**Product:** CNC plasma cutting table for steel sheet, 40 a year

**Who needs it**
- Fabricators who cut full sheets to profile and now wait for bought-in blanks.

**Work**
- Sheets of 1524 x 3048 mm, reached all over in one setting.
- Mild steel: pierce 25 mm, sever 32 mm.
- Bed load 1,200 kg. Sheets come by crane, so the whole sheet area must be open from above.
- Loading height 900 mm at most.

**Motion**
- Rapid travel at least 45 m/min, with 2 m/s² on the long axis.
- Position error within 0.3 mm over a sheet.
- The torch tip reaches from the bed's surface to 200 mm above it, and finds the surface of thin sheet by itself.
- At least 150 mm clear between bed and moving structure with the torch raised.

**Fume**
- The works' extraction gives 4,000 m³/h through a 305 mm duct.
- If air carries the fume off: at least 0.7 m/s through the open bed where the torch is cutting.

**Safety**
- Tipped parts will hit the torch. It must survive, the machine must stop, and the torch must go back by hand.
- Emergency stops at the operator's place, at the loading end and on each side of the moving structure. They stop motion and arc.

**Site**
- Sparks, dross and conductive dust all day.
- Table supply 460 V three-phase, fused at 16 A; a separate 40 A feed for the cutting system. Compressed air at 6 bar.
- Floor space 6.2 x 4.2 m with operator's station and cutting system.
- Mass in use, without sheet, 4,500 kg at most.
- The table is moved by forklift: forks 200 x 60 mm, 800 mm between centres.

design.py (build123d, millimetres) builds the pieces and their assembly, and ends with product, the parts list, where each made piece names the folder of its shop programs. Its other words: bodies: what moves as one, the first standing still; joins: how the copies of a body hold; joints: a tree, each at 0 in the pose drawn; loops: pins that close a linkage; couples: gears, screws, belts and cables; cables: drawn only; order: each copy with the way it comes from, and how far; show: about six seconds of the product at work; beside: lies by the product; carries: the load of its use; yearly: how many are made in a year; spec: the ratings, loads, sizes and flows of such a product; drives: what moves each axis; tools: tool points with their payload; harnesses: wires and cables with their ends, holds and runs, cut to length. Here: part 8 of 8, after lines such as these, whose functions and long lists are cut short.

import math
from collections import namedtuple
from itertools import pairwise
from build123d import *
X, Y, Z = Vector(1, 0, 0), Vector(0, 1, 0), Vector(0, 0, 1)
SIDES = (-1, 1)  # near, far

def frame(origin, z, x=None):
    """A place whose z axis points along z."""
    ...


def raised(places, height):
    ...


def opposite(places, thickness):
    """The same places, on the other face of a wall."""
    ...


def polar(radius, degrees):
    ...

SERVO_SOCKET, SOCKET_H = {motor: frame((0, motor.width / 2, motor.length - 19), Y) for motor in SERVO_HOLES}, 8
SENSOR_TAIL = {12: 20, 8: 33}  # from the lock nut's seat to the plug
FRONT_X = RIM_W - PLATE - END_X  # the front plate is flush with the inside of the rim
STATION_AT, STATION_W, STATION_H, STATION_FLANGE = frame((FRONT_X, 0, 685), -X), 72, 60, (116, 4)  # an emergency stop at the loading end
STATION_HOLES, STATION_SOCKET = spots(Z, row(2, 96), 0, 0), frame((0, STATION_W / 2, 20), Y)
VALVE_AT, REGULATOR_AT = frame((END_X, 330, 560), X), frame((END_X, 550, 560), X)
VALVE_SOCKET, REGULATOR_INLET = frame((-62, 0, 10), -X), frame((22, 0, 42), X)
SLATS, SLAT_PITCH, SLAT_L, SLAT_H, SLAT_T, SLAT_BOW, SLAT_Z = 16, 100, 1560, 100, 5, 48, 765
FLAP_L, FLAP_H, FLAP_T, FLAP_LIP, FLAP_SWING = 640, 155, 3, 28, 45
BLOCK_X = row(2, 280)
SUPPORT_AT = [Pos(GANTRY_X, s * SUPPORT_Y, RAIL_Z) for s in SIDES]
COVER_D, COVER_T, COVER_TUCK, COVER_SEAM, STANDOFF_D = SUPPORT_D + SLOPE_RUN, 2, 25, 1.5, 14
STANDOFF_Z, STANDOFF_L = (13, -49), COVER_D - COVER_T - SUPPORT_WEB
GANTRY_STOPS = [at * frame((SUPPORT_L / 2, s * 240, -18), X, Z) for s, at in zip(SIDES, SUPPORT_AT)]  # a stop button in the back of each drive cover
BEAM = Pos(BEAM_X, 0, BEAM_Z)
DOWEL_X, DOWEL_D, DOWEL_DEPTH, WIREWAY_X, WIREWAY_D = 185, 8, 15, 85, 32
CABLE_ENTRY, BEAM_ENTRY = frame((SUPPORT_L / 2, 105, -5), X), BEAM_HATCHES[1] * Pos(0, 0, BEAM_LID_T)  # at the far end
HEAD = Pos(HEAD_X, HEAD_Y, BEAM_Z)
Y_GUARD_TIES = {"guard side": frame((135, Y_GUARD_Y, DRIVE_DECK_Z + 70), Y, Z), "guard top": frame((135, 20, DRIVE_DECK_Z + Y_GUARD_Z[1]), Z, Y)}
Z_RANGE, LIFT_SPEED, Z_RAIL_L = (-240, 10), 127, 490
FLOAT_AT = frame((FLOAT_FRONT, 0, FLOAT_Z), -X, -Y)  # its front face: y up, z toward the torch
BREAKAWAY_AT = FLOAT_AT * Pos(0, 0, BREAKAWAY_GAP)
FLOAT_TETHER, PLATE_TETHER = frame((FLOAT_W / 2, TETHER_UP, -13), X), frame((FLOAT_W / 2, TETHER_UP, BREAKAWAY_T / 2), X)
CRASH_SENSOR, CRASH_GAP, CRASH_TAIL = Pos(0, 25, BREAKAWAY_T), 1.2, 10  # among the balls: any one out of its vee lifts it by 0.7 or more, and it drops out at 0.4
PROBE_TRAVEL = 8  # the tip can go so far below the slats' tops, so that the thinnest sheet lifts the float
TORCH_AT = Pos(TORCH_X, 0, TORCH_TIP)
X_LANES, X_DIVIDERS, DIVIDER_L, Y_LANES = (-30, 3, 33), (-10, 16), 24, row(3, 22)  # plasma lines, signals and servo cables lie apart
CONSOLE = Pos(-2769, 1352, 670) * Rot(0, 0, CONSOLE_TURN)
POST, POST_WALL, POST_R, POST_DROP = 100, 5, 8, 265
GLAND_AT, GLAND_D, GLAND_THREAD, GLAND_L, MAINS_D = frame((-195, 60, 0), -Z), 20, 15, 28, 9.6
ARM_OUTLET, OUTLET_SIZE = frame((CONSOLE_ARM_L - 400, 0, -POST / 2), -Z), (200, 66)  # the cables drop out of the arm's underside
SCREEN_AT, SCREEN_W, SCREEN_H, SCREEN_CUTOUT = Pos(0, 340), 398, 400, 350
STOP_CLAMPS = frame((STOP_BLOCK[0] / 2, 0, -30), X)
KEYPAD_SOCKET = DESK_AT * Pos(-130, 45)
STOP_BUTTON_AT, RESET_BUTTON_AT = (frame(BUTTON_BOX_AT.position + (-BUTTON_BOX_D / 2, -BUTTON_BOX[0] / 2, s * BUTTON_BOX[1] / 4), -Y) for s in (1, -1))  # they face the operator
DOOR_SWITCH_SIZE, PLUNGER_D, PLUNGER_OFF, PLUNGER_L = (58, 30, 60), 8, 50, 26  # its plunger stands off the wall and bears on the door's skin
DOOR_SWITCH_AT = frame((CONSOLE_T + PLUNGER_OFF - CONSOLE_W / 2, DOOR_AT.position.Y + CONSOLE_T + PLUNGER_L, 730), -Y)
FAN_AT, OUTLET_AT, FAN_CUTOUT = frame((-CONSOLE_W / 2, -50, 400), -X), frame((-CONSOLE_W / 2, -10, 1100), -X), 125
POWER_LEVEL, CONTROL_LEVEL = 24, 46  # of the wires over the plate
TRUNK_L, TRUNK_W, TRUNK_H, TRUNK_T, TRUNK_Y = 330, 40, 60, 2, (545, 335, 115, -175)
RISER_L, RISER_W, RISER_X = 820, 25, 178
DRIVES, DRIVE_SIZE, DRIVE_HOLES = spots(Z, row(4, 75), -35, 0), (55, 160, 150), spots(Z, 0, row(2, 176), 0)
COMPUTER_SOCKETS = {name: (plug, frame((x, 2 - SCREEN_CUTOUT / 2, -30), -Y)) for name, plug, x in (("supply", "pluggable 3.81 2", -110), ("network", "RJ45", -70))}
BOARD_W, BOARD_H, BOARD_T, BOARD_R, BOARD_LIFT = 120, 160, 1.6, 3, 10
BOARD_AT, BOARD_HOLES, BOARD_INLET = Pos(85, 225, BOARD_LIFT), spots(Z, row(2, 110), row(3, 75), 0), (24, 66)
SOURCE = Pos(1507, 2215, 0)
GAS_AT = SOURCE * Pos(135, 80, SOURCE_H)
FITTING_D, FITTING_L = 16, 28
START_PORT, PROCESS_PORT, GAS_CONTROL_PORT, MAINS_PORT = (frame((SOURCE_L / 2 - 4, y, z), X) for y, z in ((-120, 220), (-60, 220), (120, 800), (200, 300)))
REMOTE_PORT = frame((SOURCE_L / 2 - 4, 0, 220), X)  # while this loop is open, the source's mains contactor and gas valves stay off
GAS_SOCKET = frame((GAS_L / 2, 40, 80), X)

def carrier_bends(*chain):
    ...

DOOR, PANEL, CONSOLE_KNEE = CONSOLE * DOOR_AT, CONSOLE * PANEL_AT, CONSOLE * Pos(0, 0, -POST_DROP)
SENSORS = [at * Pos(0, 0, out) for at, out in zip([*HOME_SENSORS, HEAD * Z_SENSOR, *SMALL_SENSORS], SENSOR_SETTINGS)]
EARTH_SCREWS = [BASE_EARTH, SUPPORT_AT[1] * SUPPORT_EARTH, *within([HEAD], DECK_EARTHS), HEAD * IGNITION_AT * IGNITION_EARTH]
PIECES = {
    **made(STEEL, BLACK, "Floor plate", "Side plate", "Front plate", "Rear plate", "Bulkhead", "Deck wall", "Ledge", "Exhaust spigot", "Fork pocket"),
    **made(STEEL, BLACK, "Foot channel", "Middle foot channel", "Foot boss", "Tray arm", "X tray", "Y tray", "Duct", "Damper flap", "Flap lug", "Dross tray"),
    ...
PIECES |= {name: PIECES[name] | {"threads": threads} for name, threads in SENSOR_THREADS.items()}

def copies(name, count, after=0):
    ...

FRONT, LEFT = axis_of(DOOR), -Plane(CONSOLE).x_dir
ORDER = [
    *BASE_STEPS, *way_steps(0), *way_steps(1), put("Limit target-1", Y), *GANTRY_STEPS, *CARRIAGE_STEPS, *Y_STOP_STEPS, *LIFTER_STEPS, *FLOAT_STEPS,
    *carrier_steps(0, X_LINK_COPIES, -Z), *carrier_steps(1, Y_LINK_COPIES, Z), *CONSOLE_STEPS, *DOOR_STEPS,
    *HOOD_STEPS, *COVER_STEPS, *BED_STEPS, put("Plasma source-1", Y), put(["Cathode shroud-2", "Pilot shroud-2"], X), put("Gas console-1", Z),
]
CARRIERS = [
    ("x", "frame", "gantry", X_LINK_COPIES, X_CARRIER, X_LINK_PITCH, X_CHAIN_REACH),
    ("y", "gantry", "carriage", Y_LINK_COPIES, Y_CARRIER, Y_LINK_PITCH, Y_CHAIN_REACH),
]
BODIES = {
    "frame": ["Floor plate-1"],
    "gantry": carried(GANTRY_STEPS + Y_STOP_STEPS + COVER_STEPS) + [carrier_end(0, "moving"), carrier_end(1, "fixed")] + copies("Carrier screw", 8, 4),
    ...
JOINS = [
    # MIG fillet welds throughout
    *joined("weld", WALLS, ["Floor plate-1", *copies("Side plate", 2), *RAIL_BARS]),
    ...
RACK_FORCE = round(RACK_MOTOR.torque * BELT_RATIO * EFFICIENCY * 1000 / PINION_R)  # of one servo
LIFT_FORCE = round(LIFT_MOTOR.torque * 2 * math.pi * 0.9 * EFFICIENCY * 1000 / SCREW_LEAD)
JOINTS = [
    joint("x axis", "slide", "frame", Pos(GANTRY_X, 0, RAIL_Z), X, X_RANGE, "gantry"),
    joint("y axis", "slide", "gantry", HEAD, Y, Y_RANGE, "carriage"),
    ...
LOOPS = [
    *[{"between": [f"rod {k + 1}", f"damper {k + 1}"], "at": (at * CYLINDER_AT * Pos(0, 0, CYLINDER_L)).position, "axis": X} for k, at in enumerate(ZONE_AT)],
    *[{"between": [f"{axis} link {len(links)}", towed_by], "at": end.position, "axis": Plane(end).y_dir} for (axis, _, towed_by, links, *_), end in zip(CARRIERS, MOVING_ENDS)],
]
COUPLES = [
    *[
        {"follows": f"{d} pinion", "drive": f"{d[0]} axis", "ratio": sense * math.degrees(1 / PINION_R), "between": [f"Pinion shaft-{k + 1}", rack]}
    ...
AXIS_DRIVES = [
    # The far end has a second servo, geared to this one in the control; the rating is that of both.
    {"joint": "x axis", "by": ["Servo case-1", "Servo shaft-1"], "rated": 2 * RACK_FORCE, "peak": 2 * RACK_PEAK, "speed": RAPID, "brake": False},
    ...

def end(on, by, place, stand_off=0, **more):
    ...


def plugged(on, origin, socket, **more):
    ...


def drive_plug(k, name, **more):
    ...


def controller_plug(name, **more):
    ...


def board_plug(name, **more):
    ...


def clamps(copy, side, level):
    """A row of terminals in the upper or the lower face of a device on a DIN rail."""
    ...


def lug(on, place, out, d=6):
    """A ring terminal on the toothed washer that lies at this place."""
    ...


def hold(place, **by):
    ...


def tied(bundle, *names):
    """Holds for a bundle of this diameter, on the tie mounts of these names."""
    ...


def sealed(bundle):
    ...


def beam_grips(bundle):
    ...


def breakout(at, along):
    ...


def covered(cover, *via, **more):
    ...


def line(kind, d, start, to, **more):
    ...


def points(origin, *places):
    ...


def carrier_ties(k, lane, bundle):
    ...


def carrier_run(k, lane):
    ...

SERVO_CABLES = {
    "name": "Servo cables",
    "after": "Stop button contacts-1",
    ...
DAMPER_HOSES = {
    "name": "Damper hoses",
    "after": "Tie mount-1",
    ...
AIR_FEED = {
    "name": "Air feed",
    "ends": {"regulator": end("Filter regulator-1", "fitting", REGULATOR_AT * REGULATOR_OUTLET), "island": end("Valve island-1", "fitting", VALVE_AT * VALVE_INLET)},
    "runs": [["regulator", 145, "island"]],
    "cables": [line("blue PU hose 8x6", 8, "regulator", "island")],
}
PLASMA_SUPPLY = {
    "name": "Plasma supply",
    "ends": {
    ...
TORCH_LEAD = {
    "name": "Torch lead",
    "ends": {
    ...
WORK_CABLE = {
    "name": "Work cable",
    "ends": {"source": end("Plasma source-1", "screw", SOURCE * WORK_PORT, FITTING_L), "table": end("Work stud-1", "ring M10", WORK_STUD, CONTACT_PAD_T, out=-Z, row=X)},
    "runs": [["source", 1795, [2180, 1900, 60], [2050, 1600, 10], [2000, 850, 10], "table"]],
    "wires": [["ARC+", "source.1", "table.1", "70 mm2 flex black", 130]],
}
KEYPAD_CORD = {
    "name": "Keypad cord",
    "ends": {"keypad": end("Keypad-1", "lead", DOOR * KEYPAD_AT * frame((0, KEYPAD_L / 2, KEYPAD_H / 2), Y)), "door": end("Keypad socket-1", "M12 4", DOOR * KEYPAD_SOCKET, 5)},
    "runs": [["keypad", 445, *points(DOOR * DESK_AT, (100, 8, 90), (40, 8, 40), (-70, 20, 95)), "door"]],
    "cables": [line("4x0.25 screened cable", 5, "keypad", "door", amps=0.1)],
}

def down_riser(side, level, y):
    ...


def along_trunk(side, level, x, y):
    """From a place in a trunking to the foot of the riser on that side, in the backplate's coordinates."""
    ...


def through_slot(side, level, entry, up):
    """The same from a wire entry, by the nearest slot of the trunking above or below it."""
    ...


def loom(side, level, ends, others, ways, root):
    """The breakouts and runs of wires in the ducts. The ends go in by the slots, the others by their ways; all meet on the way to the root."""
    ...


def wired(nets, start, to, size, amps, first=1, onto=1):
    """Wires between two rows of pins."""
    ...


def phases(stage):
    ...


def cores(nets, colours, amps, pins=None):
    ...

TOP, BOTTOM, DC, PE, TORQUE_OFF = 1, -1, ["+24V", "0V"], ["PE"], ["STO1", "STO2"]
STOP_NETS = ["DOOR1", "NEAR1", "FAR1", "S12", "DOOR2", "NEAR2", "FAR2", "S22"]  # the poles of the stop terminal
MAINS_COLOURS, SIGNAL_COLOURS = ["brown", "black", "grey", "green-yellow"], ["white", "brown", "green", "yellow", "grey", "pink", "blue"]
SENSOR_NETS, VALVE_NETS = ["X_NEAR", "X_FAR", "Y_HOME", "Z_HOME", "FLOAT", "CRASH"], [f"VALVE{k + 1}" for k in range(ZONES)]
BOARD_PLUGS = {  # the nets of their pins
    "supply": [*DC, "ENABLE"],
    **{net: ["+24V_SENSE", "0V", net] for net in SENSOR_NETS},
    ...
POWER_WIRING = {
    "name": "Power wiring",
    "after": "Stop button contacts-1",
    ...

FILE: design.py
CONTROL_ENDS = {
    **{name: clamps(copy, TOP, CONTROL_LEVEL) for name, copy in (("supply", "Power supply-1"), ("relay", "Safety relay-1"), ("coil", "Contactor-1"), ("plus", "Fuse block-1"), ("minus", "Distribution block-1"))},
    "channels": clamps("Safety relay-1", BOTTOM, CONTROL_LEVEL),
    "reset": clamps("Safety relay-1", TOP, POWER_LEVEL),
    "mirror": clamps("Contactor-1", BOTTOM, CONTROL_LEVEL),
    "source relay": clamps("Source relay-1", TOP, CONTROL_LEVEL),
    "gantry stops": clamps("Stop terminal-1", TOP, CONTROL_LEVEL),
    **{f"drive {k + 1}": drive_plug(k, "logic") for k in range(len(DRIVES))},
    "controller supply": controller_plug("supply"),
}
WALL_UNITS = {
    **{
        name.lower(): end(f"{name} contacts-1", "ferrule", CONSOLE * at * STOP_CLAMPS, row=Z, pitch=8)
        for name, at in (("Stop button", STOP_BUTTON_AT), ("Reset button", RESET_BUTTON_AT))
    },
    "door switch": end("Door switch-1", "ferrule", CONSOLE * DOOR_SWITCH_AT * frame((-18, 0, -DOOR_SWITCH_SIZE[2]), -Z), row=Z, pitch=6),
    "fan": end("Filter fan-1", "ferrule", CONSOLE * FAN_AT * frame((FAN_CUTOUT / 2, 50, -30), X), row=Z, pitch=6),
}
CONTROL_TIES = tied(11, "control wall", "control hinge", "control door", "control fork") | tied(5, "keypad")
CONTROL_FORKS, CONTROL_RUNS = loom(
    -1, CONTROL_LEVEL, CONTROL_ENDS, WALL_UNITS | CONTROL_TIES | {"board": hold(PANEL * BOARD_AT * Pos(*BOARD_INLET, 10))},
    [
        ["control wall", (212, TRUNK_Y[1], 75), (190, TRUNK_Y[1], CONTROL_LEVEL), *along_trunk(-1, CONTROL_LEVEL, 190, TRUNK_Y[1])],
        ["stop button", (-212, 20, 245), (-203, 25, 205), (-205, 40, 170), (-212, 105, 80), (-195, TRUNK_Y[2], CONTROL_LEVEL), *down_riser(-1, CONTROL_LEVEL, TRUNK_Y[2])],
        ["reset button", (-212, -60, 245), (-203, -55, 205), (-205, -10, 172), (-205, 40, 170)],
        ["door switch", (-210, 110, 150), (-212, 105, 80)],
        ["board", *through_slot(-1, CONTROL_LEVEL, BOARD_AT.position + (*BOARD_INLET, CONTROL_LEVEL - BOARD_LIFT), TOP)],
    ],
    [(-RISER_X, -255, CONTROL_LEVEL), (-195, -272, 80), "fan"],
)
DC_BRANCHES = [
    ("computer supply", "+24V_PC", 1.9),  # fuse 4 A
    ("controller supply", "+24V_CNC", 0.7),  # 2 A
    ("drive 1", "+24V_DRIVES", 1.9),  # 4 A
    ("board", "+24V", 0.6),  # 2 A
    ("fan", "+24V_FAN", 0.2),  # 1 A
    ("relay", "+24V_STOP", 0.45),  # 2 A, also for the safety relay's contacts and the 0.5 mm2 wires behind them
]
CONTROL_WIRING = {
    "name": "Control wiring",
    "after": "Wall screw-1",
    "ends": {
        **CONTROL_ENDS,
        **WALL_UNITS,
        "board": board_plug("supply", keyed="coding keys"),
        **{f"controller {name}": controller_plug(name) for name in ("network", "keypad")},
        **{f"computer {name}": plugged("Panel computer-1", DOOR * SCREEN_AT, socket) for name, socket in COMPUTER_SOCKETS.items()},
        "keypad socket": end("Keypad socket-1", "lead", DOOR * opposite([KEYPAD_SOCKET], 14)[0]),
    },
    "holds": CONTROL_FORKS | CONTROL_TIES,
    "runs": [
        *CONTROL_RUNS,
        *[[f"controller {name}", length, *points(PANEL, (60, 315, 125)), "control wall"] for name, length in (("network", 410), ("keypad", 430))],
        covered("spiral", "control wall", 145, *points(PANEL, (213, 325, 255)), "control hinge", 390, *points(PANEL, (150, 90, 255)), "control door", 140, "control fork"),
        *[["control fork", length, name] for name, length in (("computer supply", 375), ("computer network", 340))],
        ["control fork", 75, "keypad", 148, "keypad socket"],
    ],
    "wires": [
        *wired(["+24V_MAIN"], "supply", "plus", 2.5, 6),
        *wired(["0V"], "supply", "minus", 2.5, 6, first=2),
        *[wire for k, (load, net, amps) in enumerate(DC_BRANCHES) for wire in wired([net], "plus", load, 1, amps, k + 2) + wired(["0V"], "minus", load, 1, amps, k + 2, 2)],
        *[wire for k in range(1, len(DRIVES)) for wire in wired(["+24V_DRIVES", "0V"], f"drive {k}", f"drive {k + 1}", 1, 1.5, first=3)],
        *[
            wire
            for n in (1, 2)
            for net, start, first, to, onto in (
                (f"S{n}1", "channels", 2 * n - 1, "stop button", 2 * n - 1),
                (f"STOP{n}", "stop button", 2 * n, "door switch", 2 * n - 1),
                (f"DOOR{n}", "door switch", 2 * n, "gantry stops", 4 * n - 3),
                (f"S{n}2", "gantry stops", 4 * n, "channels", 2 * n),
            )
            for wire in wired([net], start, to, 0.75, 0.05, first, onto)
        ],
        *wired(["S33"], "reset", "reset button", 0.75, 0.05),
        *wired(["RESET"], "reset button", "mirror", 0.75, 0.05, first=2),
        *wired(["MIRROR"], "mirror", "source relay", 0.75, 0.05, 2, 3),
        *wired(["S34"], "source relay", "reset", 0.75, 0.05, 4, 2),
        *wired(TORQUE_OFF, "reset", "drive 1", 0.5, 0.05, 3, 5),
        *[wire for k in range(1, len(DRIVES)) for wire in wired(TORQUE_OFF, f"drive {k}", f"drive {k + 1}", 0.5, 0.05, 7, 5)],
        *wired(["COIL"], "relay", "coil", 1, 0.25, first=3),
        *wired(["0V"], "minus", "coil", 1, 0.25, 8, 2),
        *wired(["COIL", "0V"], "coil", "source relay", 1, 0.03),
        *wired(["ENABLE"], "relay", "board", 1, 0.02, 4, 3),
    ],
    "cables": [line("Cat6 patch cable", 5.5, "controller network", "computer network"), line("4x0.25 screened cable", 5, "controller keypad", "keypad socket", amps=0.1)],
}
BUS_LINKS = [
    {"name": f"Drive bus {k + 1}", "after": "Stop button contacts-1", "ends": {"out": out, "in": drive_plug(k, "bus in")}, "runs": [["out", 120 if k else 260, "in"]], "cables": [line("Cat6 patch cable", 5.5, "out", "in")]}
    for k, out in enumerate([controller_plug("bus out"), *(drive_plug(k, "bus out") for k in range(len(DRIVES) - 1))])
]
RIBBON = {
    "name": "Board ribbon",
    "after": "Stop button contacts-1",
    "ends": {"controller": controller_plug("ribbon", exit=-LEFT), "board": board_plug("ribbon", exit=LEFT)},
    "runs": [["controller", 100, "board"]],
    "cables": [{"kind": "ribbon 20-way", "from": "controller", "to": "board", "amps": 0.02}],
}
MAINS_CABLE = {
    "name": "Mains cable",
    "after": "Stop button contacts-1",
    "ends": {"terminal": clamps("Terminal-1", BOTTOM, CONTROL_LEVEL), "works": {"by": "open", "at": [-2300, 1650, 5], "out": -X}},
    "holds": tied(MAINS_D, "mains wall") | {"gland": hold(CONSOLE * GLAND_AT * frame((0, 0, GLAND_L - 7), X, Z), by="Cable gland-1")},
    "runs": [["terminal", 255, *points(PANEL, (-150, -345, 60)), "mains wall", 145, "gland", 1120, [-2850, 1520, 120], [-2680, 1610, 6], "works"]],
    "cables": [line("4x2.5 cable 600 V", MAINS_D, "terminal", "works", cores=cores(phases("") + PE, MAINS_COLOURS, 3.2))],
}
SENSOR_COPIES = [(copy, d) for name, count, d in (("Home sensor", 4, 12), ("Torch sensor", 1, 8)) for copy in copies(name, count)]
SENSOR_PLUGS = {"X_NEAR": {"after": "Home sensor nut-1"}, "X_FAR": {"after": "Home sensor nut-2"}, "Z_HOME": {"exit": -Z}}
FIELD_TAILS = {**{net: (148, "field top") for net in SENSOR_NETS}, "valves": (125, "board"), "source": (145, "board")}
THROUGH_ARM = points(CONSOLE, (8, 18, -160), (25, 20, 25 - POST_DROP), (110, 18, 8 - POST_DROP), (480, 15, 5 - POST_DROP)) + points(CONSOLE_KNEE * ARM_OUTLET, (-20, -15, 0), (90, -20, 85), (220, -45, 135))
FIELD_WIRING = {
    "name": "Field wiring",
    "after": "Stop button contacts-1",
    "ends": {
        **{f"{name} plug": board_plug(name, fitted_in_place=True, keyed="coding keys") for name in FIELD_TAILS},
        **{net: end(copy, f"M{d} 4", at, SENSOR_TAIL[d], keyed="label", **SENSOR_PLUGS.get(net, {})) for net, (copy, d), at in zip(SENSOR_NETS, SENSOR_COPIES, SENSORS)},
        "CRASH": end("Crash sensor-1", "lead", SENSORS[5], CRASH_TAIL),
        "valves": end("Valve island-1", "M12 5", VALVE_AT * VALVE_SOCKET, SOCKET_H, exit=-Z),
        "source": plugged("Plasma source-1", SOURCE, ("D-sub 9", START_PORT), after="Gas console-1"),
        "earth": clamps("Earth terminal-2", BOTTOM, CONTROL_LEVEL),
        **{f"{hand} stop terminal": clamps("Stop terminal-1", BOTTOM, level) for hand, level in (("near", POWER_LEVEL), ("far", CONTROL_LEVEL))},
        **{
            f"{hand} stop": end(f"Stop button contacts-{k + 2}", "ferrule", at * STOP_CLAMPS, row=Y, pitch=8)
            for k, (hand, at) in enumerate(zip(("near", "far"), GANTRY_STOPS))
        },
        "front stop": end("Stop station-1", "M12 4", STATION_AT * STATION_SOCKET, SOCKET_H, keyed="label"),
        "source relay": clamps("Source relay-1", BOTTOM, CONTROL_LEVEL),
        "remote": end("Plasma source-1", "M12 4", SOURCE * REMOTE_PORT, SOCKET_H, after="Gas console-1", keyed="label"),
        "process plug": controller_plug("process", fitted_in_place=True),
        "process": plugged("Plasma source-1", SOURCE, ("D-sub 9", PROCESS_PORT), after="Gas console-1", keyed="pins against sockets"),
        **{name: lug(f"Earth screw-{k + 1}", at, out) for k, (name, at, out) in enumerate(zip(("base", "gantry", "carriage"), EARTH_SCREWS, (Y, -Z, Y)))},
    },
    "holds": {
        "board": breakout(*points(PANEL, (180, 115, 115)), Z),
        **tied(16, "field top"),
        **tied(24, "field high", "field low", "field foot", "under arm 1", "under arm 2", "under arm 3"),
        **tied(10, "front 1", "front 2"),
        **beam_grips("field"),
        **tied(13, "field tray"),
        **tied(15, "floor 1", "floor 2"),
        **tied(6, "floor 3", "channel", "front 3"),
        **carrier_ties(0, X_LANES[1], 18),
        **carrier_ties(1, Y_LANES[2], 13),
        **tied(10, "deck 1", "deck 2"),
        **tied(5, *Y_GUARD_TIES),
        **tied(8, "cheek", "slide"),
        "z fork": breakout(*points(HEAD, (-8, 128, 235)), Z),
        **{
            f"{hand} fork": hold(at * frame((BLOCK_X[1] + STANDOFF_D / 2 + 5, s * 200, STANDOFF_Z[0]), Z, Y * s), tie=standoff, after=standoff)
            for hand, s, at, standoff in zip(("near", "far"), SIDES, SUPPORT_AT, ("Cover standoff-3", "Cover standoff-7"))
        },
        "source fork": breakout((2230, 1980, 110), (0.3, 1, 0.5)),
        "seal": sealed("field"),
    },
    "runs": [
        *[[f"{name} plug", *tail] for name, tail in FIELD_TAILS.items()],
        covered("sleeve", "field top", 115, "board", 125, "field high", 382, "field low", 135, "field foot", 275, *points(PANEL, (145, -565, 155), (75, -552, 143)), "seal", 1520, *THROUGH_ARM, "under arm 1"),
        *[["field low", length, name] for name, length in (("source relay", 245), ("earth", 210), ("near stop terminal", 200), ("far stop terminal", 180))],
        ["under arm 1", 410, [-1900, 850, 240], [-1945, 790, 250], "front 2", 140, "front 1", 92, "base"],
        ["front 1", 365, [FRONT_X - 22, 470, 265], "front 3", 480, "front stop"],
        covered("sleeve", "under arm 1", 953, "under arm 2", 953, "under arm 3", 730, [400, 850, 235], [480, 920, 275], [400, 988, 305], "x fixed"),
        covered("sleeve", "under arm 3", 650, [520, 850, 205], [650, 795, 185], "floor 1", 652, "floor 2"),
        ["floor 2", 415, [1545, 680, 190], "floor 3", 390, [1610, 270, 120], [1715, 232, 76], "channel", 560, [1945, 230, 90], [1955, 235, 420], "valves"],
        ["floor 2", 1660, [1610, 860, 130], [1750, 1150, 10], [1850, 1450, 60], [2100, 1800, 40], "source fork"],
        *[["source fork", length, name] for name, length in (("source", 270), ("process", 310), ("remote", 335))],
        ["process plug", 420, *points(PANEL, (60, 240, 170)), "field top"],
        carrier_run(0, X_LANES[1]),
        ["x moving", 180, "gantry"],
        ["x moving", 395, [1965, 1000, 670], *points(SUPPORT_AT[1], CABLE_ENTRY.position - Y * 9), "far fork"],
        covered("sleeve", "x moving", 680, [1945, 990, 690], [1925, 1100, 960], "beam entry", 2205, *points(BEAM, (32, 1095, 7), (10, 1010, 4), (20, 0, -20), (28, -920, -28), (29, -1005, -50)), "beam exit"),
        covered("sleeve", "beam exit", 370, *points(SUPPORT_AT[0], (WIREWAY_X - 3, -119, 40), (125, -125, -5)), "near fork"),
        *[[f"{hand} fork", 268, *points(at, (BLOCK_X[1] + 14, s * 230, -30), (BLOCK_X[1] + 14, s * 170, -95)), f"X_{hand.upper()}"] for hand, s, at in zip(("near", "far"), SIDES, SUPPORT_AT)],
        *[[f"{hand} fork", 240, *points(at, (130, s * 232, 45), (148, s * 238, 98)), f"{hand} stop"] for hand, s, at in zip(("near", "far"), SIDES, SUPPORT_AT)],
        covered("sleeve", "x moving", 690, [1995, 990, 700], [2000, 1120, 940], "field tray", 1120, "y fixed"),
        carrier_run(1, Y_LANES[2]),
        ["y moving", 165, "carriage"],
        covered("sleeve", "y moving", 235, *points(HEAD, (335, 55, 190), (259, 90, 182)), "deck 1", 136, "deck 2", 125, *points(HEAD, (14, 112, 185)), "z fork", 138, "cheek"),
        ["deck 1", 105, "guard side", 115, "guard top", 185, *points(HEAD, (135, -55, 312)), "Y_HOME"],
        ["z fork", 115, "Z_HOME"],
        covered("sleeve", "cheek", 465, *points(HEAD, (-45, 125, 560)), "slide"),
        ["slide", 135, "FLOAT"],
        ["slide", 260, *points(SENSORS[5], (-70, 30, 30), (-25, 5, 32)), "CRASH"],
    ],
    "wires": [["PE", f"{a}.1", f"{b}.1", "6 mm2 flex green-yellow"] for a, b in pairwise(("earth", "base", "gantry", "carriage"))],

    "cables": [
        *[line("3x0.25 robot cable", 4.3, f"{net} plug", net, cores=cores(BOARD_PLUGS[net], ("brown", "blue", "black"), 0.02, (1, 3, 4))) for net in SENSOR_NETS],
        line("5x0.34 cable", 5.5, "valves plug", "valves", cores=cores(BOARD_PLUGS["valves"], SIGNAL_COLOURS, 0.3)),
        line("7x0.25 screened cable", 6.5, "source plug", "source", cores=cores(BOARD_PLUGS["source"], SIGNAL_COLOURS, 0.02)),
        line("6x0.25 screened twisted-pair cable, RS-422", 6.5, "process plug", "process", amps=0.02),
        line("2x0.5 cable", 5, "source relay", "remote", cores=cores(["REMOTE_A", "REMOTE_B"], SIGNAL_COLOURS, 0.2)),
        *[
            line("4x0.34 robot cable", 5.2, f"{clamp} stop terminal", f"{hand} stop", cores=[[STOP_NETS[pole + k], str(pole + k + 1), str(pin + 1), SIGNAL_COLOURS[pin], 0.05] for pin, pole in enumerate((0, 1, 4, 5))])
            for k, (hand, clamp) in enumerate((("near", "near"), ("far", "far"), ("front", "near")))
        ],
    ],
}
IGNITION_BOND = {
    "name": "Ignition earth",
    "ends": {"carriage": lug("Earth screw-4", EARTH_SCREWS[3], Z), "console": lug("Earth screw-5", EARTH_SCREWS[4], -Z)},
    "holds": tied(5, "hood"),
    "runs": [["carriage", 145, "hood", 150, *points(HEAD, (268, -130, 308)), "console"]],
    "wires": [["PE", "carriage.1", "console.1", "6 mm2 flex green-yellow"]],
}
SOURCE_MAINS = {
    "name": "Source mains",
    "ends": {"source": end("Plasma source-1", "lead", SOURCE * MAINS_PORT, FITTING_L), "works": {"by": "open", "at": [1900, 2750, 9], "out": X}},
    "runs": [["source", 850, [2250, 2500, 150], [2150, 2720, 10], "works"]],
    "cables": [line("4x10 cable 600 V", 16.6, "source", "works", cores=cores(phases("") + PE, MAINS_COLOURS, 31))],
}
GAS_CONTROL = {
    "name": "Gas control",
    "ends": {"source": plugged("Plasma source-1", SOURCE, ("D-sub 9", GAS_CONTROL_PORT)), "console": plugged("Gas console-1", GAS_AT, ("D-sub 9", GAS_SOCKET))},
    "runs": [["source", 540, *points(SOURCE, (680, 120, 920)), "console"]],
    "cables": [line("8x0.5 screened cable", 8.5, "source", "console", amps=1)],
}
TETHER_ENDS = [raised([HEAD * at], 2)[0].position for at in (FLOAT_AT * FLOAT_TETHER, BREAKAWAY_AT * PLATE_TETHER)]
TETHER = {"d": 1.5, "finish": "steel", "through": [["float", TETHER_ENDS[0], -Z], ["float", (TETHER_ENDS[0] + TETHER_ENDS[1]) / 2 - Z * 45, -X], ["float", TETHER_ENDS[1], Z]]}

FRAME_TIME, DISC_R, DISC_AT, DISC_ZONE, CUT_HEIGHT = 0.05, 300, (-1100, 900), 3, Z_RANGE[0] + PROBE_TRAVEL + 15


def pose(x, y):
    move = {"x axis": x, "y axis": y}
    for (axis, _, _, links, _, pitch, reach), travel in zip(CARRIERS, (x, y)):
        bends = zip(carrier_bends(len(links), pitch, reach - travel), carrier_bends(len(links), pitch, reach))
        move |= {f"{axis} link {k + 1}": now - drawn for k, (now, drawn) in enumerate(bends)}
    return {"move": move, "seconds": FRAME_TIME, "steady": True}


def eased(seconds):
    frames = round(seconds / FRAME_TIME)
    return [(1 - math.cos(math.pi * (k + 1) / frames)) / 2 for k in range(frames)]


PIERCE_X, PIERCE_Y = DISC_AT[0] + DISC_R, DISC_AT[1]
SHOW = [
    *[pose(t * PIERCE_X, t * PIERCE_Y) for t in eased(1.5)],
    {"move": {"z axis": CUT_HEIGHT, f"damper {DISC_ZONE}": FLAP_SWING}, "seconds": 0.6},
    *[pose(*(c + r for c, r in zip(DISC_AT, polar(DISC_R, 360 * t)))) for t in eased(2.2)],
    {"move": {"z axis": 0, f"damper {DISC_ZONE}": 0}, "seconds": 0.6},
    *[pose((1 - t) * PIERCE_X, (1 - t) * PIERCE_Y) for t in eased(1.5)],
]


PLATE_KG = 1390  # a full sheet of 38 mm steel

product = {
    "name": "CNC plasma cutting table, 5 x 10 ft",
    "yearly": 40,
    "pieces": PIECES,
    "bodies": BODIES,
    "joins": JOINS,
    "joints": JOINTS,
    "loops": LOOPS,
    "couples": COUPLES,
    "drives": AXIS_DRIVES,
    "tools": [{"on": "Shield-1", "at": (HEAD * TORCH_AT).position, "payload_kg": 3}],  # the share of the torch lead that the lifter bears
    "carries": [{"on": copies("Slat", 2 * SLATS), "newtons": round(PLATE_KG * 9.81)}],
    "beside": ["Plasma source-1", "Gas console-1"],
    "harnesses": [
        MAINS_CABLE, POWER_WIRING, CONTROL_WIRING, *BUS_LINKS, RIBBON, KEYPAD_CORD, SERVO_CABLES, FIELD_WIRING, IGNITION_BOND,
        AIR_FEED, DAMPER_HOSES, SOURCE_MAINS, GAS_CONTROL, PLASMA_SUPPLY, TORCH_LEAD, WORK_CABLE,
    ],
    "cables": [TETHER],
    "order": ORDER,
    "show": SHOW,
    "spec": {
        "grams": 4080000,
        "volts": 460,
        "watts": 2500,  # the table; the source is fed apart
        "work": [
            {"drive": "x axis", "by": "motor", "out": "x axis", "travel": 3048, "newtons": 640, "rated": 2 * RACK_FORCE},  # the gantry at 2 m/s2
            {"drive": "y axis", "by": "motor", "out": "y axis", "travel": 1524, "newtons": 130, "rated": RACK_FORCE},
            {"drive": "z axis", "by": "motor", "out": "z axis", "travel": 240, "newtons": 60, "rated": LIFT_FORCE},
        ],
        "loads": [{"in": "Cylinder barrel-1", "bar": 6}],
        "mates": [
            ["Rail bar near-1", "rail bed 25"],
            ["Rail bar far-1", "rail bed 25"],
            ["Rail pad-1", "rail bed 25"],
            ["End support near-1", "square block 25 table"],
            ["Carriage-1", "flange block 25 table"],
            ["Slide plate-1", "flange block 25 table"],
            ["Motor plate-1", "servo 80 input"],
            ["Reducer housing-1", "housing seat 6004"],
            ["Pinion shaft-1", "shaft seat 6004"],
            ["Nut housing-1", "nut housing 16"],
            ["Filter regulator-1", "G1/4 port"],
            ["Button box-1", "22 hole"],
        ],
    },
}
